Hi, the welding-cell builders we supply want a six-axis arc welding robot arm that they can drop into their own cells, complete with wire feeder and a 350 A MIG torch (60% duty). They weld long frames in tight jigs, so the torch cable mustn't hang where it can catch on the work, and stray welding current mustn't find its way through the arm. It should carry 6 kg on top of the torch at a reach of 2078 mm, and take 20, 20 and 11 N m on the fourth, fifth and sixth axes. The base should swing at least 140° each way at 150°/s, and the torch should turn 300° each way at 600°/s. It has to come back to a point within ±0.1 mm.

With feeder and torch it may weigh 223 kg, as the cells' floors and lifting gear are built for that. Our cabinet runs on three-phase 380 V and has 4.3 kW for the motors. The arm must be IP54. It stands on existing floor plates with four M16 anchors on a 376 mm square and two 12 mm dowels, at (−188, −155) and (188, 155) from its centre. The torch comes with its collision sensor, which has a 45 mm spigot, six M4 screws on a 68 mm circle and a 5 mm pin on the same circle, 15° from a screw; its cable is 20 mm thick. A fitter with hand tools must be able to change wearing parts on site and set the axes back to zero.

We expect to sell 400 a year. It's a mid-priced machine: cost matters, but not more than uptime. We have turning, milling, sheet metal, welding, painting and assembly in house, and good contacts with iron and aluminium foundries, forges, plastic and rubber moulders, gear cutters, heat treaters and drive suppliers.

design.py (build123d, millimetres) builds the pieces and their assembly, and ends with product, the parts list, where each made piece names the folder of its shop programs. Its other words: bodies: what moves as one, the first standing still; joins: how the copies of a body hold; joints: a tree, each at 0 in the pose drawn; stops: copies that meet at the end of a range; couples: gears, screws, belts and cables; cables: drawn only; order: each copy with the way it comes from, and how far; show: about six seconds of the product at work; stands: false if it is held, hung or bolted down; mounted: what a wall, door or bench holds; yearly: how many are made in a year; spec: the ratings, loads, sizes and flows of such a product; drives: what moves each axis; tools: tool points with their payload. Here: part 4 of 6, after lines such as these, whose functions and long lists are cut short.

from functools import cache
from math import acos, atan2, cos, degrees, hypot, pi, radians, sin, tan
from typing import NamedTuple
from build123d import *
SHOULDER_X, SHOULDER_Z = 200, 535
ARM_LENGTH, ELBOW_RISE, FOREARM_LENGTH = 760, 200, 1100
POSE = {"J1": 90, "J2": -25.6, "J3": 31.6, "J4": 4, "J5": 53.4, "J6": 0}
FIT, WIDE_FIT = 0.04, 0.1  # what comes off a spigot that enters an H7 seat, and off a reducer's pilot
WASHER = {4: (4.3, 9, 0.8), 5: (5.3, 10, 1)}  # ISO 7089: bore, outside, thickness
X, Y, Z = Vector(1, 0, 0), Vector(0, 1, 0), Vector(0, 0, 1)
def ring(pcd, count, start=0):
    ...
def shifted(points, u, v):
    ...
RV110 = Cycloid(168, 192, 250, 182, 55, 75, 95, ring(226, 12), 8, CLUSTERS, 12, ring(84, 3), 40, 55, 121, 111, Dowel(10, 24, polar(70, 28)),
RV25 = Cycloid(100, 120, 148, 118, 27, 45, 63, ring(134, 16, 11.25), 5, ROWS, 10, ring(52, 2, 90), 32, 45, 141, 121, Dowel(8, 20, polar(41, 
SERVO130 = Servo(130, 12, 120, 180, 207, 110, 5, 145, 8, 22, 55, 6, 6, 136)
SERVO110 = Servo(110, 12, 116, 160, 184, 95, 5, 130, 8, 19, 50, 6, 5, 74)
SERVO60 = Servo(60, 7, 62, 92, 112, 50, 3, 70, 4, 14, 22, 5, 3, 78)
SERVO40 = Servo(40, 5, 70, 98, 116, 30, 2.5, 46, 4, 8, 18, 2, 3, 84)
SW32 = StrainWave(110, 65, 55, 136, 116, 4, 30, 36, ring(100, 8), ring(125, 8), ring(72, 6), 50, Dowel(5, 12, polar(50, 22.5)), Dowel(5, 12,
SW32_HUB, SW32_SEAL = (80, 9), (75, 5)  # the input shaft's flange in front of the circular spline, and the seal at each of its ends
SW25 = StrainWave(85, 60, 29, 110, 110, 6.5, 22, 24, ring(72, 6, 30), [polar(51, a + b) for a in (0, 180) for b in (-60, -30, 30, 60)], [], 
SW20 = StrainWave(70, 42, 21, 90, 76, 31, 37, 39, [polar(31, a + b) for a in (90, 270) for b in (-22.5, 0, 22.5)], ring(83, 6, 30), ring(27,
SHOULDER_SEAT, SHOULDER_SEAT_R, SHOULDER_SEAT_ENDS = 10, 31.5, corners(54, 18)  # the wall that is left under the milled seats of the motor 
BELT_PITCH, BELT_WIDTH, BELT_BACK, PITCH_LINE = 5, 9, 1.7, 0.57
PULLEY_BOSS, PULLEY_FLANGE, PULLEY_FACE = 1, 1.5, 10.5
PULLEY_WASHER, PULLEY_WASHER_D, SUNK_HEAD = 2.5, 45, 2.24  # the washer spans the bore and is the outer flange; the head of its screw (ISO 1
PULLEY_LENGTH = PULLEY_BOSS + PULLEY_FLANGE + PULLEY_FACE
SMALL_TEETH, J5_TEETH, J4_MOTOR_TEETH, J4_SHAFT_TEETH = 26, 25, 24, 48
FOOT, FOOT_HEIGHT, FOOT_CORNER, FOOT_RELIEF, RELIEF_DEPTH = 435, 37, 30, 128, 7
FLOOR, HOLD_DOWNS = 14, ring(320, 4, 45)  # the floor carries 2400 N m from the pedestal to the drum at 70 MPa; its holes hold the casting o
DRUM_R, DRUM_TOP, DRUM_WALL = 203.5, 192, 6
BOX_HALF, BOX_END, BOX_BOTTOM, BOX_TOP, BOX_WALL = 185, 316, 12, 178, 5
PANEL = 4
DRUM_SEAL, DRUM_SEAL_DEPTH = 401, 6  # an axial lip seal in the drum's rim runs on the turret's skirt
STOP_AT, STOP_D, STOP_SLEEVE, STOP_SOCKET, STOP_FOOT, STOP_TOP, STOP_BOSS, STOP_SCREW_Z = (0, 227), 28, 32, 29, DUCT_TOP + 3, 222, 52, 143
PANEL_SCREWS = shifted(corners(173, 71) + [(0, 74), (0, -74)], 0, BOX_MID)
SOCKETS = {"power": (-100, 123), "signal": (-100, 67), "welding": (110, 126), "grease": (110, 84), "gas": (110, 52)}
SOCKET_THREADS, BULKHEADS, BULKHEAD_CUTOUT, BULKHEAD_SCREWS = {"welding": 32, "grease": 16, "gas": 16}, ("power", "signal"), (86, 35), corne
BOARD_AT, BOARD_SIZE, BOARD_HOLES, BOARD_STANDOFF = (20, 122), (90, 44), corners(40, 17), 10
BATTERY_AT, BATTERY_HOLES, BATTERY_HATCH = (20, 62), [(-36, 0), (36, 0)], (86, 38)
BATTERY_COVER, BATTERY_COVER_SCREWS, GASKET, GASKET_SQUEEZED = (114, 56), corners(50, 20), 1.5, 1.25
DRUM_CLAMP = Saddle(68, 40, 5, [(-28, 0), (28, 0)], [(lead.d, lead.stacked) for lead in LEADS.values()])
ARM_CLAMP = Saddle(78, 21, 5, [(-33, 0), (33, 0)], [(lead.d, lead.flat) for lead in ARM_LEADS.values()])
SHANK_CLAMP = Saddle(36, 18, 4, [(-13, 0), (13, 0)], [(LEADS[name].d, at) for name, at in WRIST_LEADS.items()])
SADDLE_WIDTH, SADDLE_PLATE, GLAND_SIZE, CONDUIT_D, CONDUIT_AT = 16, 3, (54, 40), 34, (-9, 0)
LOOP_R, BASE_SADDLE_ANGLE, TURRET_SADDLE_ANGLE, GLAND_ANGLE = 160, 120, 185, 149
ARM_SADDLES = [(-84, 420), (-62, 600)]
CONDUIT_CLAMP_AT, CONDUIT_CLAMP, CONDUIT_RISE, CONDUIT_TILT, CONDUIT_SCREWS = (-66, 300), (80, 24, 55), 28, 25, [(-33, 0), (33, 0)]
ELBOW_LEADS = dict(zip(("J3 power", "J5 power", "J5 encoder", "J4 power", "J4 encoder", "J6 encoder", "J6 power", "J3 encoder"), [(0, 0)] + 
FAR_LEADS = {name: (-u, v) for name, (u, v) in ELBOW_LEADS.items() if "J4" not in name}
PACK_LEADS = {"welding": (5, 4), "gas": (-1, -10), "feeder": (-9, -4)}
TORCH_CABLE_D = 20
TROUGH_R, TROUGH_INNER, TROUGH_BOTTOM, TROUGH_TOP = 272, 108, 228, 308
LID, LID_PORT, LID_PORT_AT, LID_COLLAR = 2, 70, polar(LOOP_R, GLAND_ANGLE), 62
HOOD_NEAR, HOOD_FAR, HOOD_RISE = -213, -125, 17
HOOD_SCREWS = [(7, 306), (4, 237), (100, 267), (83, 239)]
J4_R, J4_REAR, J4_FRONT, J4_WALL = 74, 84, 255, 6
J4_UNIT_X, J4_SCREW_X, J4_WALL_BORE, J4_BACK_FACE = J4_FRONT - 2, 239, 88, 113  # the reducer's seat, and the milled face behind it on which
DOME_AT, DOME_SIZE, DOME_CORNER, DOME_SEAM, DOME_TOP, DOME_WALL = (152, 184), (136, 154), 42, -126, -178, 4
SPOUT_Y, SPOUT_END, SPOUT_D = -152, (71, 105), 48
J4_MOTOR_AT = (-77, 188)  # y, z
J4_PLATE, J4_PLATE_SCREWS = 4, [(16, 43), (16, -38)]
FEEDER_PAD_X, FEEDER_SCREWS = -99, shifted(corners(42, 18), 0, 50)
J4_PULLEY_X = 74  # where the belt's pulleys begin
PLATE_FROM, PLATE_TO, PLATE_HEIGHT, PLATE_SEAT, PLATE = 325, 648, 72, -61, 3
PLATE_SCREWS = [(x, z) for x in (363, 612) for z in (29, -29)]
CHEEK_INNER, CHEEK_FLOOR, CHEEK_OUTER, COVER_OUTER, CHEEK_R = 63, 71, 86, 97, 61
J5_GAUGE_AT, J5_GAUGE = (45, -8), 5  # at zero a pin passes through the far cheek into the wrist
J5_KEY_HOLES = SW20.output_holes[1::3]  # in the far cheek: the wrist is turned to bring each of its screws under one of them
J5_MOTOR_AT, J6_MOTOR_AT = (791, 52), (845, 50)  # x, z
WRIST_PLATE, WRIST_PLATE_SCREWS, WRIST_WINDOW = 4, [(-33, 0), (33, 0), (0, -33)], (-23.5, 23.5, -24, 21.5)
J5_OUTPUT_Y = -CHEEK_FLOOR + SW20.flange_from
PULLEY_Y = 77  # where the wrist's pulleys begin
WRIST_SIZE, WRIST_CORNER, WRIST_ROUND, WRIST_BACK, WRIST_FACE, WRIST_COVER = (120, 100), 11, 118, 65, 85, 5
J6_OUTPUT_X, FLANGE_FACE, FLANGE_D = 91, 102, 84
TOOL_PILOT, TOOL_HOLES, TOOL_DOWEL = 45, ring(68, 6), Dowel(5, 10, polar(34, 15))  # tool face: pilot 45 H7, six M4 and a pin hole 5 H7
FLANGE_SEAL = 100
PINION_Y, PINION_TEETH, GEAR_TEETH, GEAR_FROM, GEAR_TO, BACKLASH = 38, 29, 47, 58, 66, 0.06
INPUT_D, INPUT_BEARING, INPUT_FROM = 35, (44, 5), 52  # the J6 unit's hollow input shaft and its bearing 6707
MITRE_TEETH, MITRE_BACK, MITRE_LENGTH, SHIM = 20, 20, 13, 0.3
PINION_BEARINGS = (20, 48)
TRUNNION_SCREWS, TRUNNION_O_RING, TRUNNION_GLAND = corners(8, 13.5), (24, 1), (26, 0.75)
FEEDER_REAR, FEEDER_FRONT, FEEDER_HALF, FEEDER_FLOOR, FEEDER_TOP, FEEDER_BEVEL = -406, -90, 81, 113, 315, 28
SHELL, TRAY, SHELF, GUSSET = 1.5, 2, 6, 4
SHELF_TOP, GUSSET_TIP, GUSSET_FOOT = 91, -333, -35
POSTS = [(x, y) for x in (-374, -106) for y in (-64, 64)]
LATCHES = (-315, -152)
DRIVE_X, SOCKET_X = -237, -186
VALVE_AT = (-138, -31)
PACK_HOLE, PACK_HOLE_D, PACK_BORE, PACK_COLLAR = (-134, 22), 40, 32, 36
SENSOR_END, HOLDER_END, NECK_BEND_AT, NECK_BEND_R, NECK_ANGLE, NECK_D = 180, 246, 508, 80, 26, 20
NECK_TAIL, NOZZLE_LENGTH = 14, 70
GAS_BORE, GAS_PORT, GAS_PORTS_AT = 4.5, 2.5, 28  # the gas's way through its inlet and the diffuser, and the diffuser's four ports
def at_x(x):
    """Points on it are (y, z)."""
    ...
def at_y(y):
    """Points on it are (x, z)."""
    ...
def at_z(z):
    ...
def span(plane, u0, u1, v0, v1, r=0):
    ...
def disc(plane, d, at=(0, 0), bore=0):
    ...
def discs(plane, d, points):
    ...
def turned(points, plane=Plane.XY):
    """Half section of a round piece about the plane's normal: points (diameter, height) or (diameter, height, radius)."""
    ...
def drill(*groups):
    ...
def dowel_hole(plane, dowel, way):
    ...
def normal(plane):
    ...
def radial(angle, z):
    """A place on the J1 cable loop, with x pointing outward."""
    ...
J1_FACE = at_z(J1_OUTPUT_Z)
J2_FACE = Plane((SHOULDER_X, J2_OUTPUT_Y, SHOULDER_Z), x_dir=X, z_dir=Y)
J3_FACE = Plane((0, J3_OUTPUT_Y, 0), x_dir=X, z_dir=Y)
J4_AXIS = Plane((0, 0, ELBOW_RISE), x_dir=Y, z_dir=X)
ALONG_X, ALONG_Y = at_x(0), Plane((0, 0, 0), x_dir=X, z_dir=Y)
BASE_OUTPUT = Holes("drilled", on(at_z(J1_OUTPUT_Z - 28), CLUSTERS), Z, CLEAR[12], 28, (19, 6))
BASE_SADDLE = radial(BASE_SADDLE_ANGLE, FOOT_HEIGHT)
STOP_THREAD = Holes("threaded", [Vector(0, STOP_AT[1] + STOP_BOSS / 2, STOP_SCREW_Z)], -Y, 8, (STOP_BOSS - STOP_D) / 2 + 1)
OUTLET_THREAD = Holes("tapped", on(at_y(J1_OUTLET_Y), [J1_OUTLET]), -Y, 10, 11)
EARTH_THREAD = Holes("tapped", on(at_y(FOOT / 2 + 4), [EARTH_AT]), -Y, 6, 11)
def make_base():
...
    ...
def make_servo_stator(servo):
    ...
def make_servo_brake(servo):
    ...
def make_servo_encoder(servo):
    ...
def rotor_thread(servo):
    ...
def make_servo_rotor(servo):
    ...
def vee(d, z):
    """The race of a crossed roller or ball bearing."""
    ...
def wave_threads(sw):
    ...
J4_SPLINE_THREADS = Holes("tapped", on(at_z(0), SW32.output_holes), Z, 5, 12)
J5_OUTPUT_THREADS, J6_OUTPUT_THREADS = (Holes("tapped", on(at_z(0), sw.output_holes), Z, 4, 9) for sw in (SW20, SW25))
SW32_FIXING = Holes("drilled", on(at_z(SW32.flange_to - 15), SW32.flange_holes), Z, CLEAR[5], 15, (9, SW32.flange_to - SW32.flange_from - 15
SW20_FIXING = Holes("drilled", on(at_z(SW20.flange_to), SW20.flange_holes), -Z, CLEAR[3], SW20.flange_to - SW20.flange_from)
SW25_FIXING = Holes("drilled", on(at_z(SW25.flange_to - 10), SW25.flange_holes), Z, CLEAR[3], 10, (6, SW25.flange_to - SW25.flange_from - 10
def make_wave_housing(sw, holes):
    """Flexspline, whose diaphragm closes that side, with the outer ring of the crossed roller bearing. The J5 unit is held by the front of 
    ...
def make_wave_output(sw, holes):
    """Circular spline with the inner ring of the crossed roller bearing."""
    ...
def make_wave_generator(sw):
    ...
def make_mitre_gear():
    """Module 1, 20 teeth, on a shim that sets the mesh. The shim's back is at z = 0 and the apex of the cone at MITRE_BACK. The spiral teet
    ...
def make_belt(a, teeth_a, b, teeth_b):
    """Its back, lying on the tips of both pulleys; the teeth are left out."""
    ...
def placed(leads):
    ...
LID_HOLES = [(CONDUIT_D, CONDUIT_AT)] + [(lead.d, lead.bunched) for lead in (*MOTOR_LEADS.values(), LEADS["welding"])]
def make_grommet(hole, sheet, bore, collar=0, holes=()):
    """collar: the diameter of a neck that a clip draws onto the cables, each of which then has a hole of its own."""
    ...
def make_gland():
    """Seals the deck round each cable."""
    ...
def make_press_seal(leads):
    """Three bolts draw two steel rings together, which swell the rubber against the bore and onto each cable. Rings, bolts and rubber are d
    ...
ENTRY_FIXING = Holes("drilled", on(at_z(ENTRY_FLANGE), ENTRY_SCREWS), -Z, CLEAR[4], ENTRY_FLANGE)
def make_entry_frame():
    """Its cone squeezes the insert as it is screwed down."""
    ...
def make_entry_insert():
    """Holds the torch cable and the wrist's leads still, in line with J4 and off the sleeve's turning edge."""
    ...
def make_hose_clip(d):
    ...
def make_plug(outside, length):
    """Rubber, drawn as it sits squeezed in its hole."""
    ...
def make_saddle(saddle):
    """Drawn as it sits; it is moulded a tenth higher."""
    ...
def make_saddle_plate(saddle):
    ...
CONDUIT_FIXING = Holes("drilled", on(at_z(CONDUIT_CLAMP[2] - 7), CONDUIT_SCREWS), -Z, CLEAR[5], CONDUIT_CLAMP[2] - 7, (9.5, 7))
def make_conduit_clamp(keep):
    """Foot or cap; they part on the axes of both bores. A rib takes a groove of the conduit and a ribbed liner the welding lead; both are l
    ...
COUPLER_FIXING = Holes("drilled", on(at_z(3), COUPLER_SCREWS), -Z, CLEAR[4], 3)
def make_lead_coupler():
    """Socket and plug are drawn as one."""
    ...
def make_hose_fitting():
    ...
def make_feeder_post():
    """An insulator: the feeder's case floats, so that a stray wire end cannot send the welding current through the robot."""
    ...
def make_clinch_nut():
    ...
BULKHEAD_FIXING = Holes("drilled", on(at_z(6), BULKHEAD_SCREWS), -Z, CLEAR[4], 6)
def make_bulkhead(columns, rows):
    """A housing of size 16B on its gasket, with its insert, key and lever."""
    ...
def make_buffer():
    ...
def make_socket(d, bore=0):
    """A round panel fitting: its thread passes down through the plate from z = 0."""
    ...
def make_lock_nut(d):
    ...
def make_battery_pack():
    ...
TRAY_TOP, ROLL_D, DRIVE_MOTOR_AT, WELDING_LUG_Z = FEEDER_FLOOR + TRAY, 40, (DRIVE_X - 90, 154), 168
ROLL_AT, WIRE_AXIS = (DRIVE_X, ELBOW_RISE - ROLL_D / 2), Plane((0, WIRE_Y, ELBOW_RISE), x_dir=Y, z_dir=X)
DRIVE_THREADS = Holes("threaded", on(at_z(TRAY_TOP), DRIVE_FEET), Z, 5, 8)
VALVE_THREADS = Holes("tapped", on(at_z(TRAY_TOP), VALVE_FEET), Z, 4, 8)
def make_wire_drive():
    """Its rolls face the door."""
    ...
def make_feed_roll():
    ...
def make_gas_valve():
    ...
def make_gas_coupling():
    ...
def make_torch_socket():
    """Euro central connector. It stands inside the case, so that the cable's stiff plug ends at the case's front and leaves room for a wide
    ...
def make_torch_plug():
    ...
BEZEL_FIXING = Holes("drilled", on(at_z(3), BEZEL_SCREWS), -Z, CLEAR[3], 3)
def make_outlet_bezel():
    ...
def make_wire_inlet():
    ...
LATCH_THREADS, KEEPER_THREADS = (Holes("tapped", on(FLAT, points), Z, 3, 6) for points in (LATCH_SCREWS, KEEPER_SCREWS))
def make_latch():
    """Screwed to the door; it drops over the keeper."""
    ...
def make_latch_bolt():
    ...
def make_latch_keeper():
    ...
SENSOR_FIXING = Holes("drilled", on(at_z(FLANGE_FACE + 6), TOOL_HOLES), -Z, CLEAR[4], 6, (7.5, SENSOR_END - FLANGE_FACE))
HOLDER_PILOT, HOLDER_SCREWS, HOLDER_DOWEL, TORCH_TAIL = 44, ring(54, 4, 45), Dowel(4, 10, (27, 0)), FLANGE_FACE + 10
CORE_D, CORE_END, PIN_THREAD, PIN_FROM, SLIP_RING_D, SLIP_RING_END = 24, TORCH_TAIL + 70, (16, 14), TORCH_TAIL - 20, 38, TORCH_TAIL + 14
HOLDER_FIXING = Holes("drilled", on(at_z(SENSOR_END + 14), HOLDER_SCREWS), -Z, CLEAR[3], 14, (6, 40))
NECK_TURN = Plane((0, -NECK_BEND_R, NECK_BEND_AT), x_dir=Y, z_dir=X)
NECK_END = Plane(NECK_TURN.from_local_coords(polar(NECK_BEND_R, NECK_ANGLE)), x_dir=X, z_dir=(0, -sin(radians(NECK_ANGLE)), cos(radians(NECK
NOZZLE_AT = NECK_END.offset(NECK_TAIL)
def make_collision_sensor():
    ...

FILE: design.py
def make_torch_holder():
    """Its sleeve and the slip ring's case cover all of the live body that lies in the sensor."""
    with BuildPart() as part:
        revolve(turned([(SLIP_RING_D, SLIP_RING_END), (SLIP_RING_D, SENSOR_END - 6), (HOLDER_PILOT - FIT, SENSOR_END - 6), (HOLDER_PILOT - FIT, SENSOR_END), (63, SENSOR_END), (63, 229, 3), (48, 229), (48, 233),
                        (30, 233), (30, SLIP_RING_END)]), Axis.Z)
        drill(HOLDER_FIXING, dowel_hole(at_z(SENSOR_END), HOLDER_DOWEL, Z))
    return part.part


def make_slip_ring():
    with BuildPart() as part:
        revolve(turned([(22, TORCH_TAIL - 3), (SLIP_RING_D, TORCH_TAIL - 3), (SLIP_RING_D, SLIP_RING_END), (30, SLIP_RING_END), (30, TORCH_TAIL), (22, TORCH_TAIL)]), Axis.Z)
    return part.part


def core_edge(d):
    """The swivel's two races; its contacts and gas seals are left out."""
    return [(d, TORCH_TAIL), *vee(d, TORCH_TAIL + 20), *vee(d, CORE_END - 8), (d, CORE_END)]


def make_torch_body():
    with BuildPart() as part:
        revolve(turned([(30, TORCH_TAIL), (30, 233), (40, 233), (40, HOLDER_END), (34, HOLDER_END), (34, 262), (6, 262), (6, CORE_END), *core_edge(CORE_D)[::-1]]), Axis.Z)
    return part.part


def make_swivel_core():
    d, length = PIN_THREAD
    with BuildPart() as part:
        revolve(turned([(d, TORCH_TAIL), *core_edge(CORE_D - 0.06), (6, CORE_END), (6, TORCH_TAIL + length + 2), (d, TORCH_TAIL + length + 2)]), Axis.Z)
    return part.part


def make_cable_pin():
    """No thicker than the cable, so that it passes the wrist. The cable is drawn out of the flange, screwed home and pushed back with the torch."""
    d, length = PIN_THREAD
    with BuildPart() as part:
        revolve(turned([(6, PIN_FROM), (TORCH_CABLE_D, PIN_FROM), (TORCH_CABLE_D, TORCH_TAIL), (d, TORCH_TAIL), (d, TORCH_TAIL + length), (6, TORCH_TAIL + length)]), Axis.Z)
        extrude([span(at_z(PIN_FROM + 6), side * 9, side * 12, -9, 9) for side in (1, -1)], 8, Z, mode=Mode.SUBTRACT)
    return part.part


def make_neck_nut():
    with BuildPart() as part:
        revolve(turned([(34, HOLDER_END), (45, HOLDER_END, 1), (45, 271, 1.5), (27, 271), (25, 276), (NECK_D, 276), (NECK_D, 262), (34, 262)]), Axis.Z)
        extrude(discs(at_z(HOLDER_END + 2), 2.4, ring(46, 30)), 25, mode=Mode.SUBTRACT)
    return part.part


def make_torch_neck():
    with BuildPart() as part:
        extrude(disc(at_z(262), NECK_D, bore=6), NECK_BEND_AT - 262)
        revolve(disc(at_z(NECK_BEND_AT), NECK_D, bore=6), normal(NECK_TURN), NECK_ANGLE)
        extrude(disc(NECK_END, NECK_D, bore=6), NECK_TAIL + 18)
    return part.part


def make_nozzle():
    with BuildPart() as part:
        revolve(turned([(NECK_D, 0), (27, 0, 1), (27, 10), (25, 11), (27, 12), (27, 21), (25, 23), (25, NOZZLE_LENGTH - 10), (22, NOZZLE_LENGTH), (17, NOZZLE_LENGTH), (NECK_D, NOZZLE_LENGTH - 12)]), Axis.Z)
    return part.part


def make_contact_tip():
    """With its diffuser, whose ports let the gas from the neck into the nozzle."""
    with BuildPart() as part:
        revolve(turned([(GAS_BORE, 10), (6, 10), (6, 18), (14, 18), (14, 38), (8, 40), (8, NOZZLE_LENGTH - 8), (5, NOZZLE_LENGTH - 2), (1.4, NOZZLE_LENGTH - 2), (1.4, 38), (GAS_BORE, 32)]), Axis.Z)
        for plane in (at_x(0), at_y(0)):
            extrude(disc(plane, GAS_PORT, (0, GAS_PORTS_AT)), NECK_D / 2, both=True, mode=Mode.SUBTRACT)
    return part.part


# ---------------------------------------------------------------- where the links and drives stand

GROUND = Location()
ARM = Pos(SHOULDER_X, 0, SHOULDER_Z) * Rot(0, POSE["J2"], 0)
ELBOW = ARM * Pos(0, 0, ARM_LENGTH) * Rot(0, POSE["J3"], 0)
FOREARM = ELBOW * Pos(0, 0, ELBOW_RISE) * Rot(POSE["J4"], 0, 0)
WRIST = FOREARM * Pos(FOREARM_LENGTH, 0, 0) * Rot(0, POSE["J5"], 0)
TORCH = WRIST * Location(ALONG_X)
FLIP, QUARTER = Rot(180, 0, 0), Rot(0, 0, 90)


def up(h):
    return Pos(0, 0, h)


UNIT1, UNIT2, UNIT3 = Location(J1_FACE), Location(J2_FACE), ELBOW * Location(J3_FACE)
CARRIER2, CARRIER3 = ARM * Location(J3_FACE), ARM * up(ARM_LENGTH) * Location(J3_FACE)
UNIT4, OUTPUT4, SLEEVE = ELBOW * Location(J4_FACE), FOREARM * Location(at_x(J4_UNIT_X)), FOREARM * Location(at_x(SLEEVE_X)) * FLIP
UNIT5, OUTPUT5 = FOREARM * Location(J5_FACE), WRIST * Location(at_y(J5_OUTPUT_Y))
UNIT6, FLANGE = WRIST * Location(J6_FACE), TORCH * up(J6_OUTPUT_X)
MOTOR1, MOTOR2, MOTOR3 = UNIT1 * up(RV110.motor_at) * QUARTER, UNIT2 * up(RV110.motor_at) * QUARTER, UNIT3 * up(RV25.motor_at)
MOTOR4 = ELBOW * Location(Plane((J4_REAR, *J4_MOTOR_AT), x_dir=-Y, z_dir=X))
MOTOR5 = FOREARM * Location(Plane((J5_MOTOR_AT[0], -CHEEK_FLOOR, J5_MOTOR_AT[1]), x_dir=X, z_dir=Y))
MOTOR6 = FOREARM * Location(Plane((J6_MOTOR_AT[0], CHEEK_FLOOR, J6_MOTOR_AT[1]), x_dir=-X, z_dir=-Y))
PLATE4 = ELBOW * Location(at_x(J4_REAR - J4_PLATE)) * Pos(*J4_MOTOR_AT)
PLATE5 = FOREARM * Location(at_y(-CHEEK_FLOOR)) * Pos(*J5_MOTOR_AT)
PLATE6 = FOREARM * Location(at_y(CHEEK_FLOOR + WRIST_PLATE)) * Pos(*J6_MOTOR_AT)
PULLEY4 = MOTOR4 * up(J4_PULLEY_X - J4_REAR) * FLIP
PULLEY5, PULLEY6 = (motor * up(CHEEK_FLOOR - PULLEY_Y) * FLIP for motor in (MOTOR5, MOTOR6))
SHAFT4, WHEEL4, WHEEL5 = UNIT4 * up(J4_WAVE_X - J4_UNIT_X) * FLIP, UNIT4 * up(J4_REAR - J4_UNIT_X) * FLIP, UNIT5 * up(SW20.length)
TRUNNION = WRIST * Location(Plane((0, TRUNNION_Y, 0), x_dir=X, z_dir=Y))
FAR_BEARING = TRUNNION * up(CHEEK_FLOOR - TRUNNION_Y - J5_BEARING[2])
CROSS = TRUNNION * Rot(0, 0, 180 / MITRE_TEETH)
WHEEL6 = CROSS * up(TRUNNION_LENGTH)
PINION = TORCH * Pos(PINION_Y, 0, MITRE_BACK)
BELT_FROM = PULLEY_BOSS + PULLEY_FLANGE + (PULLEY_FACE - BELT_WIDTH) / 2
GUARD, STOP = ELBOW * Location(J4_AXIS.offset(J4_REAR)), Pos(*STOP_AT, STOP_SOCKET)
BACK_PANEL = Location(at_y(BOX_END + PANEL))
SOCKET = {name: BACK_PANEL * Pos(*at) * FLIP for name, at in SOCKETS.items()}
EARTH = EARTH_THREAD.seats()[0]
DRUM_SADDLES = [Location(BASE_SADDLE), Location(TURRET_SADDLE) * FLIP]
CONDUIT_END, *SADDLES = [ARM * Location(Plane((x, SADDLE_Y, z), x_dir=-X, z_dir=Y)) for x, z in [CONDUIT_CLAMP_AT, *ARM_SADDLES]]
WRIST_SADDLE, SLEEVE_ENTRY = FOREARM * Location(SHANK_SADDLE), ELBOW * Location(J4_AXIS.offset(BELT_COVER_X)) * FLIP
NEAR_SEAL, FAR_SEAL = ELBOW * Location(ENTRY.offset(-3)), ELBOW * Location(FAR_EXIT.offset(2))
SHELF_GROMMET = ELBOW * Pos(*PACK_HOLE, SHELF_TOP) * FLIP

LID_GROMMET, GREASE_OUTLET = Location(radial(GLAND_ANGLE, TROUGH_TOP)), OUTLET_THREAD.seats()[0]
BOARD, BATTERY = BACK_PANEL * Pos(*BOARD_AT, BOARD_STANDOFF), BACK_PANEL * Pos(*BATTERY_AT, -GASKET_SQUEEZED)
BRACKET = ELBOW * Location(at_x(GUSSET_BACK))
LATCH = [ELBOW * Pos(x, 0, FEEDER_TOP) for x in LATCHES]
BEZEL, OUTLET = (ELBOW * Location(WIRE_AXIS.offset(x)) for x in (FEEDER_FRONT, SOCKET_X))
ROLL = ELBOW * Location(Plane((ROLL_AT[0], 0, ROLL_AT[1]), x_dir=X, z_dir=Y))
NOZZLE = TORCH * Location(NOZZLE_AT)
LARGE, MOTORS = [UNIT1, UNIT2], [MOTOR1, MOTOR2]


def seated(frame, holes, lift=0):
    return [frame * place for place in holes.seats(lift)]


def standing(frame, points, h):
    return [frame * Pos(u, v, h) for u, v in points]


def j4_plate_seats(lift=0):
    return standing(PLATE4 * FLIP, [(u, -v) for u, v in J4_PLATE_SCREWS], lift)


def wrist_plate_seats(lift=0):
    return standing(PLATE5, WRIST_PLATE_SCREWS, WRIST_PLATE + lift) + standing(PLATE6 * Rot(0, 180, 0), WRIST_PLATE_SCREWS, lift)


def saddle_screws(frame, saddle):
    return standing(frame, saddle.screws, saddle.height + SADDLE_PLATE)


def pinned(frame, dowel, way=Z):
    """The pin is pressed in with its head pointing that way and its relief toward the pilot: the pilot centres the joint, and the pin only clocks it."""
    return frame * Location(Plane((*dowel.at, 0), x_dir=(*dowel.at, 0), z_dir=way))


def seal_place(unit, rv, servo):
    return unit * up(rv.motor_at - servo.pilot_height - 1) * FLIP


if __name__ == "__main__":
    screw, button = make_screw, make_button_screw
    large_case, large_carrier, large_gear = make_cycloid_case(RV110), make_cycloid_carrier(RV110), make_input_gear(RV110, SERVO130)
    motor_flange, gusset = make_motor_flange(), make_flat("feeder_gusset")
    stator, brake, encoder, rotor = ({servo: make(servo) for servo in (SERVO130, SERVO110, SERVO60, SERVO40)} for make in (make_servo_stator, make_servo_brake, make_servo_encoder, make_servo_rotor))
    wrist_plate, small_pulley, small_washer = make_flat("wrist_motor_plate"), make_pulley(SMALL_TEETH, SERVO40), make_flat("small_pulley_washer")
    mitre, key, post, buffer, clinch_nut = make_mitre_gear(), make_key(), make_feeder_post(), make_buffer(), make_clinch_nut()
    latch, bolt, keeper, stud = make_latch(), make_latch_bolt(), make_latch_keeper(), make_door_stud()
    floor_plug, gauge_plug, j4_seal = make_plug(8, 10), make_plug(J5_GAUGE, 6), make_lip_seal(SW32.wave - 0.06, *SW32_SEAL)
    dowel = lambda pin: make_dowel(pin.d, pin.length, pin.play)
    assembly = Compound(children=[
        GROUND * make_base(),  # Base-1
        GROUND * make_connector_box(),  # Connector box-1
        *[p * screw(6, 16) for p in seated(GROUND, BOX_FIXING)],  # Box screw
        BACK_PANEL * make_flat("connector_plate"),  # Connector plate-1
        *[p * button(4, 10) for p in standing(BACK_PANEL * FLIP, [(x, -z) for x, z in PANEL_SCREWS], 0)],  # Connector plate screw
        SOCKET["power"] * make_bulkhead(10, 4),  # Power socket-1
        SOCKET["signal"] * make_bulkhead(12, 6),  # Signal socket-1
        *[p * screw(4, 10) for name in BULKHEADS for p in seated(SOCKET[name], BULKHEAD_FIXING)],  # Socket screw
        SOCKET["welding"] * make_socket(SOCKET_THREADS["welding"]),  # Welding socket-1
        SOCKET["gas"] * make_socket(SOCKET_THREADS["gas"], GAS_BORE),  # Gas inlet-1
        SOCKET["welding"] * up(-PANEL - 6) * make_lock_nut(SOCKET_THREADS["welding"]),  # Socket nut-1
        SOCKET["gas"] * up(-PANEL - 6) * make_lock_nut(SOCKET_THREADS["gas"]),  # Gas inlet nut-1
        SOCKET["grease"] * make_socket(SOCKET_THREADS["grease"]),  # Grease outlet-1
        SOCKET["grease"] * up(-PANEL - 6) * make_lock_nut(SOCKET_THREADS["grease"]),  # Grease outlet nut-1
        GREASE_OUTLET * make_hose_fitting(),  # Grease hose fitting-1
        *[p * floor_plug for p in standing(GROUND, HOLD_DOWNS, FOOT_HEIGHT - 12)],  # Floor plug
        up(DRUM_TOP - DRUM_SEAL_DEPTH) * make_drum_seal(),  # Drum seal-1
        EARTH * make_ring(6.4, 12, 1),  # Earth terminal-1
        EARTH * up(1) * screw(6, 10),  # Earth screw-1
        *[p * make_saddle(DRUM_CLAMP) for p in DRUM_SADDLES],  # Base saddle
        *[p * make_saddle_plate(DRUM_CLAMP) for p in DRUM_SADDLES],  # Base saddle plate
        *[p * make_saddle(ARM_CLAMP) for p in SADDLES],  # Arm saddle
        *[p * make_saddle_plate(ARM_CLAMP) for p in SADDLES],  # Arm saddle plate
        *[p * screw(5, 50) for place in DRUM_SADDLES for p in saddle_screws(place, DRUM_CLAMP)],  # Saddle screw
        *[p * button(5, 30) for place in SADDLES for p in saddle_screws(place, ARM_CLAMP)],  # Arm saddle screw
        CONDUIT_END * make_conduit_clamp(Keep.BOTTOM),  # Conduit clamp-1
        CONDUIT_END * make_conduit_clamp(Keep.TOP),  # Conduit clamp cap-1
        *[p * screw(5, 55) for p in seated(CONDUIT_END, CONDUIT_FIXING)],  # Conduit clamp screw
        *[p * make_ring(3, 4.2, BOARD_STANDOFF) for p in standing(BOARD, BOARD_HOLES, -BOARD_STANDOFF)],  # Standoff
        BOARD * make_battery_board(),  # Battery board-1
        *[p * screw(3, 6) for p in standing(BOARD, BOARD_HOLES, 1.6)],  # Board screw
        BATTERY * make_battery_pack(),  # Battery pack-1
        *[p * screw(3, 6) for p in standing(BATTERY, BATTERY_HOLES, 3)],  # Battery screw
        BATTERY * make_flat("battery_gasket"),  # Battery gasket-1
        BATTERY * up(-PANEL) * make_flat("battery_cover"),  # Battery cover-1
        *[p * button(4, 10) for p in standing(BATTERY * FLIP, BATTERY_COVER_SCREWS, PANEL)],  # Battery cover screw
        STOP * make_stop_pin(),  # Stop pin-1
        Pos(*STOP_AT, STOP_FOOT) * make_ring(STOP_D - 1, STOP_SLEEVE, STOP_TOP - STOP_FOOT - 1),  # Stop sleeve-1
        *[p * make_set_screw(8, 12) for p in seated(GROUND, STOP_THREAD, 12 - (STOP_BOSS - STOP_STEPS[0][0]) / 2)],  # Stop screw
        *[p * buffer for p in seated(ARM, J2_BUFFER_THREAD) + seated(ELBOW, J3_BUFFER_THREAD)],  # Buffer
        # J1 and J2
        GROUND * make_turret(),  # Turret-1
        *[p * large_case for p in LARGE],  # Large reducer case
        *[p * large_carrier for p in (UNIT1, CARRIER2)],  # Large reducer carrier
        *[p * up(-RV110.motor_at) * large_gear for p in MOTORS],  # Large input gear
        *[p * motor_flange for p in LARGE],  # Motor flange
        *[p * screw(6, 20) for unit in LARGE for p in seated(unit, MOTOR_FLANGE_FIXING, SHOULDER_SEAT)],  # Motor flange screw
        *[p * up(h) * make_o_ring(177, 3) for h in (RV110.flange_to + 7, O_RING_GROOVE[1] + 2) for p in LARGE],  # Large O-ring
        *[seal_place(p, RV110, SERVO130) * make_lip_seal(RV110.hub, RV110.seal, 8) for p in LARGE],  # Large input seal
        *[p * screw(8, 25) for unit in LARGE for p in seated(unit, case_fixing(RV110))],  # Large case screw
        *[p * screw(12, 45) for p in seated(GROUND, BASE_OUTPUT) + seated(ARM, HUB2_SCREWS)],  # Large carrier screw
        *[pinned(p, RV110.output_dowel) * dowel(RV110.output_dowel) for p in (UNIT1, CARRIER2)],  # Large carrier dowel
        *[pinned(p * up(RV110.flange_to), RV110.case_dowel, -Z) * dowel(RV110.case_dowel) for p in LARGE],  # Large case dowel
        *[p * stator[SERVO130] for p in MOTORS],  # Large motor stator
        *[p * brake[SERVO130] for p in MOTORS],  # Large motor brake
        *[p * encoder[SERVO130] for p in MOTORS],  # Large motor encoder
        *[p * rotor[SERVO130] for p in MOTORS],  # Large motor rotor
        *[p * screw(8, 25) for motor, servo in ((MOTOR1, SERVO130), (MOTOR2, SERVO130), (MOTOR3, SERVO110)) for p in seated(motor, servo_fixing(servo))],  # Motor screw
        *[p * up(7) * make_ring(6.7, 11, 1) for p in LARGE],  # Large sealing washer
        *[p * up(7) * FLIP * screw(6, 70) for p in LARGE],  # Large draw screw
        GROUND * make_trough_lid(),  # Trough lid-1
        Location(GLAND) * make_gland(),  # Deck gland-1
        LID_GROMMET * make_grommet(LID_PORT, LID, 0, LID_COLLAR, LID_HOLES),  # Lid grommet-1
        LID_GROMMET * up(9) * make_hose_clip(LID_COLLAR),  # Harness clip-1
        *[p * button(4, 8) for p in seated(GROUND, LID_FIXING) + seated(GROUND, LID_SLOPE_FIXING)],  # Lid screw
        GROUND * make_hood(),  # Cable hood-1
        *[p * button(5, 12) for p in seated(GROUND, HOOD_FIXING)],  # Hood screw
        Location(at_y(HOOD_NEAR)) * make_flat("hood_plate"),  # Hood plate-1
        *[p * button(4, 8) for p in standing(Location(at_y(HOOD_NEAR)), HOOD_SCREWS, LID)],  # Hood plate screw
        ARM * make_lower_arm(),  # Lower arm-1
        *[p * make_set_screw(10, 10) for frame, holes in ((UNIT1, GREASE_THREADS), (UNIT2, GREASE_THREADS), (ARM, ARM_PLUGS[0]), (ARM, ARM_PLUGS[1]), (ELBOW, ELBOW_PLUG)) for p in seated(frame, holes)],  # Grease plug
        # J3
        ELBOW * make_elbow(),  # Elbow housing-1
        UNIT3 * make_cycloid_case(RV25),  # J3 reducer case-1
        CARRIER3 * make_cycloid_carrier(RV25),  # J3 reducer carrier-1
        UNIT3 * make_input_gear(RV25, SERVO110),  # J3 input gear-1
        UNIT3 * up(RV25.flange_to + 7) * make_o_ring(113, 3),  # J3 O-ring-1
        seal_place(UNIT3, RV25, SERVO110) * make_lip_seal(RV25.hub, RV25.seal, 8),  # J3 input seal-1
        *[p * screw(5, 20) for p in seated(UNIT3, case_fixing(RV25))],  # J3 case screw
        *[p * screw(10, 40) for p in seated(ARM, HUB3_SCREWS)],  # J3 carrier screw
        pinned(CARRIER3, RV25.output_dowel) * dowel(RV25.output_dowel),  # J3 carrier dowel-1
        pinned(UNIT3 * up(RV25.flange_to), RV25.case_dowel, -Z) * dowel(RV25.case_dowel),  # J3 case dowel-1
        MOTOR3 * stator[SERVO110],  # J3 motor stator-1
        MOTOR3 * brake[SERVO110],  # J3 motor brake-1
        MOTOR3 * encoder[SERVO110],  # J3 motor encoder-1
        MOTOR3 * rotor[SERVO110],  # J3 motor rotor-1
        UNIT3 * up(7) * make_ring(5.7, 10, 1),  # J3 sealing washer-1
        UNIT3 * up(7) * FLIP * screw(5, 100),  # J3 draw screw-1
        NEAR_SEAL * make_press_seal(ELBOW_LEADS),  # Harness seal-1
        FAR_SEAL * make_press_seal(FAR_LEADS),  # Far lead seal-1
        # J4
        OUTPUT4 * make_wave_housing(SW32, SW32_FIXING),  # J4 flexspline-1
        UNIT4 * make_wave_output(SW32, J4_SPLINE_THREADS),  # J4 circular spline-1
        UNIT4 * make_wave_generator(SW32),  # J4 wave generator-1
        *[p * j4_seal for p in (UNIT4, OUTPUT4 * up(SW32.length) * FLIP)],  # J4 reducer seal
        *[p * make_ring(*WASHER[5]) for p in seated(ELBOW, J4_FIXING)],  # J4 case washer
        *[p * screw(5, 25) for p in seated(ELBOW, J4_FIXING, WASHER[5][2])],  # J4 case screw
        *[p * screw(5, 25) for p in seated(OUTPUT4, SW32_FIXING)],  # J4 output screw
        *[p * dowel(SW32.case_dowel) for p in (pinned(UNIT4, SW32.output_dowel), pinned(OUTPUT4 * up(SW32.flange_to), SW32.case_dowel, -Z))],  # J4 dowel
        GUARD * make_shaft_guard(),  # Shaft guard-1
        SHAFT4 * make_j4_shaft(),  # J4 shaft-1
        *[p * screw(3, 12) for p in seated(SHAFT4, J4_SHAFT_FIXING)],  # J4 shaft screw
        WHEEL4 * FLIP * make_bearing_ring(60, 78, 10, True),  # J4 bearing inner-1
        WHEEL4 * FLIP * make_bearing_ring(60, 78, 10, False),  # J4 bearing outer-1
        WHEEL4 * make_j4_pulley(),  # J4 shaft pulley-1
        *[p * make_set_screw(4, 5) for holes in J4_SET_SCREWS for p in seated(WHEEL4, holes, -J4_SHAFT_FLAT)],  # Set screw
        MOTOR4 * stator[SERVO60],  # J4 motor stator-1
        MOTOR4 * brake[SERVO60],  # J4 motor brake-1
        MOTOR4 * encoder[SERVO60],  # J4 motor encoder-1
        MOTOR4 * rotor[SERVO60],  # J4 motor rotor-1
        PLATE4 * make_flat("j4_motor_plate"),  # J4 motor plate-1
        *[p * screw(4, 12) for p in seated(MOTOR4, servo_fixing(SERVO60))],  # J4 motor screw
        *[p * make_ring(*WASHER[5]) for p in j4_plate_seats()],  # J4 plate washer
        *[p * screw(5, 16) for p in j4_plate_seats(WASHER[5][2])],  # J4 plate screw
        PULLEY4 * make_pulley(J4_MOTOR_TEETH, SERVO60),  # J4 motor pulley-1
        ELBOW * Location(at_x(J4_PULLEY_X - BELT_FROM - BELT_WIDTH)) * make_belt(J4_CENTRE, J4_SHAFT_TEETH, J4_MOTOR_AT, J4_MOTOR_TEETH),  # J4 belt-1
        ELBOW * make_belt_cover(),  # Belt cover-1
        *[p * screw(4, 16) for p in seated(ELBOW, BELT_COVER_FIXING)],  # Belt cover screw
        SLEEVE * make_guide_sleeve(),  # Guide sleeve-1
        *[p * button(3, 10) for p in seated(SLEEVE, SLEEVE_FIXING)],  # Sleeve screw
        SLEEVE_ENTRY * make_entry_frame(),  # Entry frame-1
        SLEEVE_ENTRY * make_entry_insert(),  # Entry insert-1
        *[p * screw(4, 10) for p in seated(SLEEVE_ENTRY, ENTRY_FIXING)],  # Entry screw
        ELBOW * make_dome_cover(),  # Dome cover-1
        *[p * screw(4, 12) for p in seated(ELBOW, DOME_FIXING)],  # Dome screw
        ELBOW * Location(SPOUT.offset(2)) * make_plug(SPOUT_D - 2 * DOME_WALL, 10),  # Spout plug-1
        # Forearm and J5
        FOREARM * make_forearm(),  # Forearm-1
        FOREARM * Location(at_y(PLATE_SEAT)) * make_flat("access_plate"),  # Access plate-1
        *[p * button(4, 10) for p in standing(FOREARM * Location(at_y(PLATE_SEAT)), PLATE_SCREWS, PLATE)],  # Access plate screw
        FOREARM * Location(COUPLER) * make_lead_coupler(),  # Lead coupler-1
        *[p * screw(4, 8) for p in seated(FOREARM * Location(COUPLER), COUPLER_FIXING)],  # Coupler screw
        WRIST_SADDLE * make_saddle(SHANK_CLAMP),  # Shank saddle-1
        WRIST_SADDLE * make_saddle_plate(SHANK_CLAMP),  # Shank saddle plate-1
        *[p * button(4, 25) for p in saddle_screws(WRIST_SADDLE, SHANK_CLAMP)],  # Shank saddle screw
        *[p * gauge_plug for p in standing(FOREARM * Location(at_y(CHEEK_FLOOR)), shifted([J5_GAUGE_AT, *J5_KEY_HOLES], *WRIST_CENTRE), 0)],  # Gauge plug
        FOREARM * make_cheek_cover(-1),  # Near cheek cover-1
        FOREARM * make_cheek_cover(1),  # Far cheek cover-1
        *[p * screw(4, 12) for side in (-1, 1) for p in seated(FOREARM, cover_fixing(side))],  # Cheek screw
        *[p * stator[SERVO40] for p in (MOTOR5, MOTOR6)],  # Wrist motor stator
        *[p * brake[SERVO40] for p in (MOTOR5, MOTOR6)],  # Wrist motor brake
        *[p * encoder[SERVO40] for p in (MOTOR5, MOTOR6)],  # Wrist motor encoder
        *[p * rotor[SERVO40] for p in (MOTOR5, MOTOR6)],  # Wrist motor rotor
        *[p * wrist_plate for p in (PLATE5, PLATE6)],  # Wrist motor plate
        *[p * screw(4, 10) for motor in (MOTOR5, MOTOR6) for p in seated(motor, servo_fixing(SERVO40))],  # Wrist motor screw
        *[p * make_ring(*WASHER[4]) for p in wrist_plate_seats()],  # Wrist plate washer
        *[p * screw(4, 12) for p in wrist_plate_seats(WASHER[4][2])],  # Wrist plate screw
        *[p * small_pulley for p in (PULLEY5, WHEEL6, PULLEY6)],  # Small pulley
        *[p * up(PULLEY_LENGTH) * small_washer for p in (PULLEY4, PULLEY5, WHEEL6, PULLEY6)],  # Small pulley washer
        *[p * up(PULLEY_LENGTH + PULLEY_WASHER) * make_sunk_screw(3, 8) for p in (PULLEY4, PULLEY5, PULLEY6, WHEEL6)],  # Pulley screw
        FOREARM * Location(at_y(-PULLEY_Y - BELT_FROM)) * make_belt(WRIST_CENTRE, J5_TEETH, J5_MOTOR_AT, SMALL_TEETH),  # J5 belt-1
        FOREARM * Location(at_y(PULLEY_Y + BELT_FROM + BELT_WIDTH)) * make_belt(J6_MOTOR_AT, SMALL_TEETH, WRIST_CENTRE, SMALL_TEETH),  # J6 belt-1

        UNIT5 * make_wave_housing(SW20, SW20_FIXING),  # J5 flexspline-1
        OUTPUT5 * make_wave_output(SW20, J5_OUTPUT_THREADS),  # J5 circular spline-1
        UNIT5 * make_wave_generator(SW20),  # J5 wave generator-1
        *[p * screw(3, 12) for p in seated(UNIT5, SW20_FIXING)],  # Wrist reducer screw
        *[p * dowel(SW20.case_dowel) for p in (pinned(UNIT5 * up(SW20.flange_from), SW20.case_dowel), pinned(UNIT6 * up(SW25.flange_to), SW25.case_dowel, -Z))],  # Wrist case dowel
        pinned(OUTPUT5, SW20.output_dowel) * dowel(SW20.output_dowel),  # J5 output dowel-1
        *[p * make_ring(*WASHER[4]) for p in seated(WRIST, J5_OUTPUT_FIXING)],  # J5 output washer
        *[p * screw(4, 20) for p in seated(WRIST, J5_OUTPUT_FIXING, WASHER[4][2])],  # J5 output screw
        WHEEL5 * make_j5_pulley(),  # J5 pulley-1
        *[p * button(3, 16) for p in seated(WHEEL5, J5_PULLEY_FIXING)],  # J5 pulley screw
        # Wrist and J6
        WRIST * make_wrist_body(),  # Wrist body-1
        *[p * make_set_screw(8, 8) for holes in WRIST_PLUGS for p in seated(WRIST, holes)],  # Wrist plug
        TRUNNION * make_trunnion(),  # Trunnion-1
        *[p * screw(3, 16) for p in seated(TRUNNION, TRUNNION_FIXING)],  # Trunnion screw
        TRUNNION * up(-TRUNNION_GLAND[1] / 2) * make_o_ring(*TRUNNION_O_RING),  # Trunnion O-ring-1
        TRUNNION * up(CROSS_SEAL_Z + CROSS_SEAL[1]) * FLIP * make_lip_seal(10, *CROSS_SEAL),  # Cross seal-1
        FAR_BEARING * make_bearing_ring(*J5_BEARING, True),  # J5 bearing inner-1
        FAR_BEARING * make_bearing_ring(*J5_BEARING, False),  # J5 bearing outer-1
        CROSS * make_cross_shaft(),  # Cross shaft-1
        *[CROSS * up(z) * make_bearing_ring(10, 19, 5, True) for z in (0, TRUNNION_LENGTH - 5)],  # Cross bearing inner
        *[CROSS * up(z) * make_bearing_ring(10, 19, 5, False) for z in (0, TRUNNION_LENGTH - 5)],  # Cross bearing outer
        PINION * make_pinion_shaft(),  # Pinion shaft-1
        *[PINION * up(x - MITRE_BACK) * make_bearing_ring(10, 26, 8, True) for x in PINION_BEARINGS],  # Pinion bearing inner
        *[PINION * up(x - MITRE_BACK) * make_bearing_ring(10, 26, 8, False) for x in PINION_BEARINGS],  # Pinion bearing outer
        PINION * up(8) * make_bearing_spacer(),  # Bearing spacer-1
        PINION * up(8) * make_keeper_sleeve(),  # Keeper sleeve-1
        WRIST * Pos(KEEPER_X, PINION_Y, KEEPER_SLEEVE_STEPS[0][0] / 2 + 9.25) * make_cone_screw(5, 10),  # Bearing keeper-1
        *[p * key for p in (CROSS * up(CROSS_KEYS[0]), CROSS * up(CROSS_KEYS[1]), PINION * up(CROSS_KEYS[0]))],  # Key
        *[p * FLIP * make_ring(SERVO40.shaft, 12.5, SHIM) for p in (CROSS, PINION)],  # Mitre shim
        *[p * FLIP * mitre for p in (CROSS, PINION)],  # Mitre gear
        *[p * FLIP * up(MITRE_LENGTH) * make_ring(3.2, 9, 0.8) for p in (CROSS, PINION)],  # Mitre washer
        *[p * FLIP * up(MITRE_LENGTH + 0.8) * button(3, 8) for p in (CROSS, PINION)],  # Mitre screw
        UNIT6 * make_wave_housing(SW25, SW25_FIXING),  # J6 flexspline-1
        UNIT6 * make_wave_output(SW25, J6_OUTPUT_THREADS),  # J6 circular spline-1
        UNIT6 * make_wave_generator(SW25),  # J6 wave generator-1
        TORCH * up(GEAR_FROM) * make_j6_gear(),  # J6 gear-1
        *[p * screw(3, 16) for p in seated(UNIT6, SW25_FIXING)],  # J6 case screw
        TORCH * up(INPUT_FROM) * make_bearing_ring(INPUT_D, *INPUT_BEARING, True),  # J6 bearing inner-1
        TORCH * up(INPUT_FROM) * make_bearing_ring(INPUT_D, *INPUT_BEARING, False),  # J6 bearing outer-1
        TORCH * up(TUBE_SEAL_X) * make_lip_seal(TUBE_D, *TUBE_SEAL),  # Tube seal-1
        TORCH * up(WRIST_FACE) * make_wrist_cover(),  # Wrist cover-1
        *[p * button(4, 10) for p in seated(TORCH * up(WRIST_FACE), WRIST_COVER_FIXING)],  # Wrist cover screw
        TORCH * up(WRIST_FACE + WRIST_COVER) * FLIP * make_lip_seal(SW25.output, FLANGE_SEAL, WRIST_COVER),  # Flange seal-1
        FLANGE * make_tool_flange(),  # Tool flange-1
        *[p * screw(4, 12) for p in seated(FLANGE, FLANGE_FIXING)],  # Flange screw
        *[p * dowel(HOLDER_DOWEL) for p in (pinned(UNIT6, SW25.output_dowel), pinned(TORCH * up(SENSOR_END), HOLDER_DOWEL, -Z))],  # Flange dowel
        pinned(TORCH * up(FLANGE_FACE), TOOL_DOWEL) * dowel(TOOL_DOWEL),  # Tool dowel-1
        FLANGE * make_wrist_tube(),  # Wrist tube-1
        FLANGE * make_wrist_liner(),  # Wrist liner-1
        # Torch
        TORCH * make_collision_sensor(),  # Collision sensor-1
        *[p * screw(4, 16) for p in seated(TORCH, SENSOR_FIXING)],  # Sensor screw
        TORCH * make_torch_holder(),  # Torch holder-1
        *[p * screw(3, 20) for p in seated(TORCH, HOLDER_FIXING)],  # Holder screw
        TORCH * make_torch_body(),  # Torch body-1
        TORCH * make_slip_ring(),  # Torch slip ring-1
        TORCH * make_swivel_core(),  # Swivel core-1
        TORCH * make_cable_pin(),  # Cable pin-1
        TORCH * make_neck_nut(),  # Neck nut-1
        TORCH * make_torch_neck(),  # Torch neck-1
        NOZZLE * make_nozzle(),  # Nozzle-1
        NOZZLE * make_contact_tip(),  # Contact tip-1
        # Wire feeder
        BRACKET * make_flat("bracket_plate"),  # Bracket plate-1
        *[ELBOW * Location(at_y(y)) * gusset for y in (GUSSET - GUSSET_HALF, GUSSET_HALF)],  # Feeder gusset
        ELBOW * up(GUSSET_TOP) * make_flat("feeder_shelf"),  # Feeder shelf-1
        *[p * screw(8, 20) for p in standing(BRACKET * Rot(0, 180, 0), FEEDER_SCREWS, 0)],  # Bracket screw
        *[p * post for p in standing(ELBOW, POSTS, SHELF_TOP)],  # Feeder post
        ELBOW * make_feeder_tray(),  # Feeder tray-1
        *[p * up(-TRAY) * FLIP * clinch_nut for holes in CLINCH_HOLES for p in seated(ELBOW, holes)],  # Clinch nut
        SHELF_GROMMET * make_grommet(PACK_HOLE_D, SHELF, 0, PACK_COLLAR, [(d, (u, -v)) for d, (u, v) in placed(PACK_LEADS)]),  # Shelf grommet-1
        SHELF_GROMMET * up(SHELF + 7) * Rot(0, 0, 180) * make_hose_clip(PACK_COLLAR),  # Pack clip-1
        ELBOW * Pos(*PACK_HOLE, FEEDER_FLOOR) * make_grommet(PACK_HOLE_D, TRAY, PACK_BORE),  # Tray grommet-1
        *[p * screw(6, 10) for p in standing(ELBOW, POSTS, TRAY_TOP)],  # Post screw
        ELBOW * make_wire_drive(),  # Wire drive-1
        ROLL * make_feed_roll(),  # Feed roll-1
        *[p * screw(5, 10) for p in seated(ELBOW, DRIVE_THREADS, TRAY)],  # Drive screw
        ELBOW * make_gas_valve(),  # Gas valve-1
        ELBOW * Location(at_x(VALVE_AT[0] + 20)) * Pos(VALVE_AT[1], TRAY_TOP + 16) * make_gas_coupling(),  # Gas coupling-1
        *[p * screw(4, 8) for p in seated(ELBOW, VALVE_THREADS, TRAY)],  # Valve screw
        ELBOW * make_feeder_shell(-1),  # Near feeder shell-1
        ELBOW * make_feeder_shell(1),  # Far feeder shell-1
        *[p * button(4, 6) for p in seated(ELBOW, shell_fixing(1))],  # Shell screw
        *[p * stud for p in seated(ELBOW, CLINCH_HOLES[0])],  # Door stud
        *[p * latch for p in LATCH],  # Case latch
        *[p * bolt for p in LATCH],  # Latch bolt
        *[p * keeper for p in LATCH],  # Latch keeper
        *[p * screw(3, 6) for holes in (LATCH_THREADS, KEEPER_THREADS) for place in LATCH for p in seated(place, holes, SHELL)],  # Latch screw
        OUTLET * make_torch_socket(),  # Torch socket-1
        OUTLET * make_torch_plug(),  # Torch plug-1
        BEZEL * make_outlet_bezel(),  # Outlet bezel-1
        *[p * button(3, 6) for p in seated(BEZEL, BEZEL_FIXING)],  # Bezel screw
        ELBOW * Location(WIRE_AXIS.offset(FEEDER_REAR)) * FLIP * make_wire_inlet(),  # Wire inlet-1
    ])


# ---------------------------------------------------------------- the product

def spot(frame, x=0, y=0, z=0):
    return [round(v, 3) for v in (frame * Pos(x, y, z)).position]


def heading(frame, way=Z):
    return [round(v, 6) for v in (frame * Pos(way)).position - frame.position]


def n(name, first=1, last=None):
    """Copies first to last of a piece."""
    return [f"{name}-{k}" for k in range(first, (last or first) + 1)]


def one(*names):
    return [f"{name}-1" for name in names]


def put(names, frame=GROUND, way=Z, travel=60):
    return {"put": names, "from": heading(frame, way), "travel": travel}


def group(name, first, *steps):
    return {"group": name, "steps": [{"put": first}, *steps]}


YELLOW, BLACK = "#ffd900 paint", "#161616 paint"
IRON, ALLOY, BAR, MILD = "ductile iron", "aluminium A356", "aluminium 6061-T6", "mild steel S235"
MADE = {
    "Base": (IRON, YELLOW), "Connector box": (ALLOY, YELLOW), "Connector plate": (MILD, YELLOW), "Battery board": ("FR4", "green plastic"), "Stop pin": ("structural steel S355", "blackened steel"),
    "Turret": (IRON, YELLOW), "Motor flange": (BAR, "aluminium"), "Trough lid": ("steel DC01", YELLOW), "Cable hood": (ALLOY, YELLOW), "Hood plate": ("steel DC01", YELLOW), "Lower arm": (IRON, YELLOW),
    "Elbow housing": (ALLOY, YELLOW), "Dome cover": (ALLOY, YELLOW), "Belt cover": (ALLOY, YELLOW), "J4 shaft": ("steel C45", "blackened steel"), "Guide sleeve": ("acetal (POM)", "black plastic"),
    "Shaft guard": (BAR, "aluminium"), "J4 shaft pulley": (BAR, "aluminium"), "J4 motor pulley": (BAR, "aluminium"), "J4 motor plate": (MILD, "zinc steel"),
    "Forearm": (ALLOY, YELLOW), "Access plate": ("aluminium 5052-H32", YELLOW), "Near cheek cover": (ALLOY, YELLOW), "Far cheek cover": (ALLOY, YELLOW), "Wrist motor plate": (MILD, "zinc steel"),
    "Small pulley": (BAR, "aluminium"), "J5 pulley": (BAR, "aluminium"), "Small pulley washer": ("stainless steel 304", "stainless steel"),
    "Wrist body": (ALLOY, YELLOW), "Wrist cover": (BAR, YELLOW), "Trunnion": ("steel C45", "blackened steel"), "Cross shaft": ("alloy steel 42CrMo4", "steel"), "Pinion shaft": ("case-hardening steel 16MnCr5", "steel"),
    "Bearing spacer": ("steel C45", "steel"), "Keeper sleeve": ("steel C45", "steel"), "J6 gear": ("case-hardening steel 16MnCr5", "steel"), "Tool flange": ("stainless steel 303", "chrome"),
    "Wrist tube": ("stainless steel 304", "stainless steel"), "Wrist liner": ("acetal (POM)", "black plastic"),
    "Bracket plate": (MILD, BLACK), "Feeder gusset": (MILD, BLACK), "Feeder shelf": (MILD, BLACK), "Feeder tray": ("galvanised steel DX51D", "zinc steel"),
    "Near feeder shell": ("steel DC01", BLACK), "Far feeder shell": ("steel DC01", BLACK), "Battery cover": (MILD, YELLOW), "Battery gasket": ("rubber EPDM", "black rubber"),
}
# Socket screws are of class 12.9 and go in with threadlocker, and grease plugs with thread sealant. Liquid gasket seals the carriers' faces,
# round each screw, the machined faces of the tool flange on its reducer, the wrist cover, the connector box and plate, and the dome, belt and cheek covers, and the stop pin's hole
# Where they bear on aluminium, the reducers' screws have captive hardened washers: J4 is drawn to 9 kN a screw (165 MPa under the washer), J5 to 6 kN (125 MPa)
# The screws of the motors' plates have the same washers, which bridge the slots
STANDARD = {
    "ISO4762 M3x6": ["Board screw", "Battery screw", "Latch screw"], "ISO4762 M3x12": ["J4 shaft screw", "Wrist reducer screw"], "ISO4762 M3x16": ["Trunnion screw", "J6 case screw"], "ISO4762 M3x20": ["Holder screw"],
    "ISO4762 M4x8": ["Valve screw", "Coupler screw"], "ISO4762 M4x10": ["Wrist motor screw", "Socket screw", "Entry screw"], "ISO4762 M4x12": ["J4 motor screw", "Dome screw", "Cheek screw", "Flange screw", "Wrist plate screw"],
    "ISO4762 M4x16": ["Belt cover screw", "Sensor screw"], "ISO4762 M5x10": ["Drive screw"], "ISO4762 M5x16": ["J4 plate screw"], "ISO4762 M5x20": ["J3 case screw"], "ISO4762 M5x25": ["J4 case screw", "J4 output screw"],
    "ISO4762 M4x20": ["J5 output screw"], "ISO4762 M5x50": ["Saddle screw"], "ISO4762 M5x55": ["Conduit clamp screw"], "ISO4762 M5x100": ["J3 draw screw"], "ISO4762 M6x10": ["Earth screw", "Post screw"], "ISO4762 M6x16": ["Box screw"], "ISO4762 M6x20": ["Motor flange screw"],
    "ISO4762 M6x70": ["Large draw screw"], "ISO4762 M8x20": ["Bracket screw"], "ISO4762 M8x25": ["Motor screw", "Large case screw"], "ISO4762 M10x40": ["J3 carrier screw"], "ISO4762 M12x45": ["Large carrier screw"],
    "ISO7380 M3x6": ["Bezel screw"], "ISO7380 M3x8": ["Mitre screw"], "ISO7380 M3x16": ["J5 pulley screw"], "ISO7380 M4x6": ["Shell screw"], "ISO7380 M4x8": ["Lid screw", "Hood plate screw"],
    "ISO7380 M4x10": ["Connector plate screw", "Access plate screw", "Wrist cover screw", "Battery cover screw"], "ISO7380 M3x10": ["Sleeve screw"], "ISO7380 M4x25": ["Shank saddle screw"],
    "ISO7380 M5x12": ["Hood screw"], "ISO7380 M5x30": ["Arm saddle screw"], "ISO10642 M3x8": ["Pulley screw"],
    "ISO4026 M4x5": ["Set screw"], "ISO4026 M8x8": ["Wrist plug"], "ISO4026 M8x12": ["Stop screw"], "ISO4026 M10x10": ["Grease plug"], "STANDOFF M3x10": ["Standoff"], "CLINCH M4": ["Clinch nut"],
    "ORING 177x3": ["Large O-ring"], "ORING 113x3": ["J3 O-ring"], "ORING 24x1": ["Trunnion O-ring"], "ISO7089 M4": ["J5 output washer", "Wrist plate washer"], "ISO7089 M5": ["J4 case washer", "J4 plate washer"],
}


def unit(bought, parts):
    """The parts of one bought unit: name -> grams, finish, material and threads."""
    return {name: {"bought": bought, "grams": grams, "finish": finish, "material": material, **({"threads": threads[0]} if threads else {})} for name, (grams, finish, material, *threads) in parts.items()}


def thread(male, d, pitch, start, end):
    return [{"male": male, "d": d, "pitch": pitch, "from": list(start), "to": list(end)}]


def servo_unit(name, rating, servo, grams):
    return unit(f"AC servo motor {rating}, IP65, with 23-bit absolute encoder", {
        f"{name} motor stator": (round(0.56 * grams), BLACK, "steel"), f"{name} motor brake": (round(0.18 * grams), BLACK, "steel"),
        f"{name} motor encoder": (round(0.04 * grams), "black plastic", "aluminium"), f"{name} motor rotor": (round(0.22 * grams), "steel", "steel", rotor_thread(servo).threads())})


def wave_unit(name, rating, sw, grams, threads, more=()):
    """grams: of the flexspline, the circular spline and the input."""
    return unit(f"hollow strain wave reducer {rating}", {
        f"{name} flexspline": (grams[0], "steel", "steel"), f"{name} circular spline": (grams[1], "steel", "steel", threads.threads()), **dict(more),
        f"{name} wave generator": (grams[2], "blackened steel", "steel", *([wave_threads(sw).threads()] if sw.wave_holes else []))})


def bearing_unit(name, size, grams):
    return unit(f"ball bearing {size}", {f"{name} bearing inner": (round(0.42 * grams, 1), "steel", "steel"), f"{name} bearing outer": (round(0.58 * grams, 1), "steel", "steel")})


def single(name, bought, grams, finish, material, *threads):
    return unit(bought, {name: (grams, finish, material, *threads)})


BOUGHT = {
    **unit("cycloidal reducer size 110, 111:1, 1078 N m, with main bearings and output seal", {
        "Large reducer case": (7600, YELLOW, "steel"), "Large reducer carrier": (9200, "blackened steel", "steel", carrier_threads(RV110).threads()), "Large input gear": (600, "steel", "steel")}),
    **unit("cycloidal reducer size 25, 121:1, 245 N m, with main bearings and output seal", {
        "J3 reducer case": (2100, YELLOW, "steel"), "J3 reducer carrier": (2300, "blackened steel", "steel", carrier_threads(RV25).threads()), "J3 input gear": (350, "steel", "steel")}),
    **servo_unit("Large", "130 frame 1.5 kW 9.55 N m, 1500 rpm rated and 3500 top, 24 V brake 16 N m", SERVO130, 8800),
    **servo_unit("J3", "110 frame 0.8 kW 3.8 N m, 2000 rpm rated and 3500 top, 24 V brake 8 N m", SERVO110, 5200),
    **servo_unit("J4", "60 frame 200 W 0.64 N m, 3000 rpm rated and 6000 top, short shaft 14 x 22, 24 V brake 1.3 N m", SERVO60, 1400),
    **servo_unit("Wrist", "40 frame 150 W 0.48 N m, 3000 rpm rated and 6000 top, short shaft 8 x 18, 24 V brake 0.48 N m", SERVO40, 800),
    **wave_unit("J4", "large-bore size 32, bore 55, 50:1, 43 N m (92 peak), closed and greased for life, with two low-friction shaft seals and sealed crossed roller bearing for 580 N m", SW32, (1200, 1100, 590), J4_SPLINE_THREADS,
                {"J4 reducer seal": (5, "black rubber", "rubber FKM")}),
    **wave_unit("J5", "size 20, bore 21, 80:1, 34 N m (74 peak), sealed, with two input bearings and crossed roller bearing", SW20, (290, 740, 350), J5_OUTPUT_THREADS),
    **wave_unit("J6", "size 25, bore 29, 30:1, 27 N m (50 peak), with input shaft, its front bearing and sealed crossed roller bearing", SW25, (480, 510, 450), J6_OUTPUT_THREADS),
    **bearing_unit("J4", "6812-2RS 60x78x10", 105), **bearing_unit("J5", "6808-2RS C3 40x52x7", 33), **bearing_unit("J6", "6707 35x44x5", 15),
    **bearing_unit("Cross", "6800-2RU C3 10x19x5", 5), **bearing_unit("Pinion", "6000-2Z C3 10x26x8", 19),
    **single("Large input seal", "shaft seal 40x55x8 NBR", 12, "black rubber", "rubber NBR"), **single("J3 input seal", "shaft seal 32x45x8 NBR", 9, "black rubber", "rubber NBR"),
    **single("Tube seal", "shaft seal 27x35x4 NBR", 3, "black rubber", "rubber NBR"), **single("Flange seal", "shaft seal 85x100x5 NBR", 14, "black rubber", "rubber NBR"),
    **single("Cross seal", "shaft seal 10x17x5 FKM", 1.5, "black rubber", "rubber FKM"), **single("Drum seal", "steel-cased axial lip seal 395x401x9 NBR", 70, "black rubber", "rubber NBR"),
    **single("J4 belt", "toothed belt HTD 340-5M-9", 12, "black rubber", "rubber CR"), **single("J5 belt", "toothed belt HTD 755-5M-9", 27, "black rubber", "rubber CR"), **single("J6 belt", "toothed belt HTD 650-5M-9", 23, "black rubber", "rubber CR"),
    **{key: value for name, pin, grams in (
        ("Large carrier dowel", RV110.output_dowel, 12.3), ("Large case dowel", RV110.case_dowel, 7.9), ("J3 carrier dowel", RV25.output_dowel, 6.6), ("J3 case dowel", RV25.case_dowel, 2.6), ("J4 dowel", SW32.case_dowel, 1.5),
        ("Wrist case dowel", SW20.case_dowel, 0.4), ("J5 output dowel", SW20.output_dowel, 0.5), ("Flange dowel", HOLDER_DOWEL, 0.8), ("Tool dowel", TOOL_DOWEL, 1.3))
       for key, value in single(name, f"hardened diamond locating pin {pin.d}x{pin.length}, shank p6, head {pin.d - pin.play:g}", grams, "steel", "steel").items()},
    **single("Mitre gear", "ground spiral mitre gear module 1, 20 teeth, bore 8 with keyway", 16, "blackened steel", "steel"), **single("Key", "parallel key DIN 6885 A 2x2x8", 0.3, "steel", "steel"),
    **single("Mitre washer", "wide washer ISO 7093 M3", 0.3, "zinc steel", "steel"), **single("Mitre shim", "shim ring for 8 shaft, chosen from 0.1 to 0.5", 0.2, "steel", "steel"),
    **single("Bearing keeper", "set screw with cone point ISO 4027 M5x10", 1, "blackened steel", "steel", thread(True, 5, 0.8, Z * 0, Z * -7.7)),
    **single("Buffer", "steel stop stud 22x34 with polyurethane jacket and M10 thread", 70, "black rubber", "steel", thread(True, 10, 1.5, Z * 0, Z * -13)),
    **single("Stop sleeve", "polyurethane tube 27x32x60, 95 Shore A", 14, "black rubber", "TPU"),
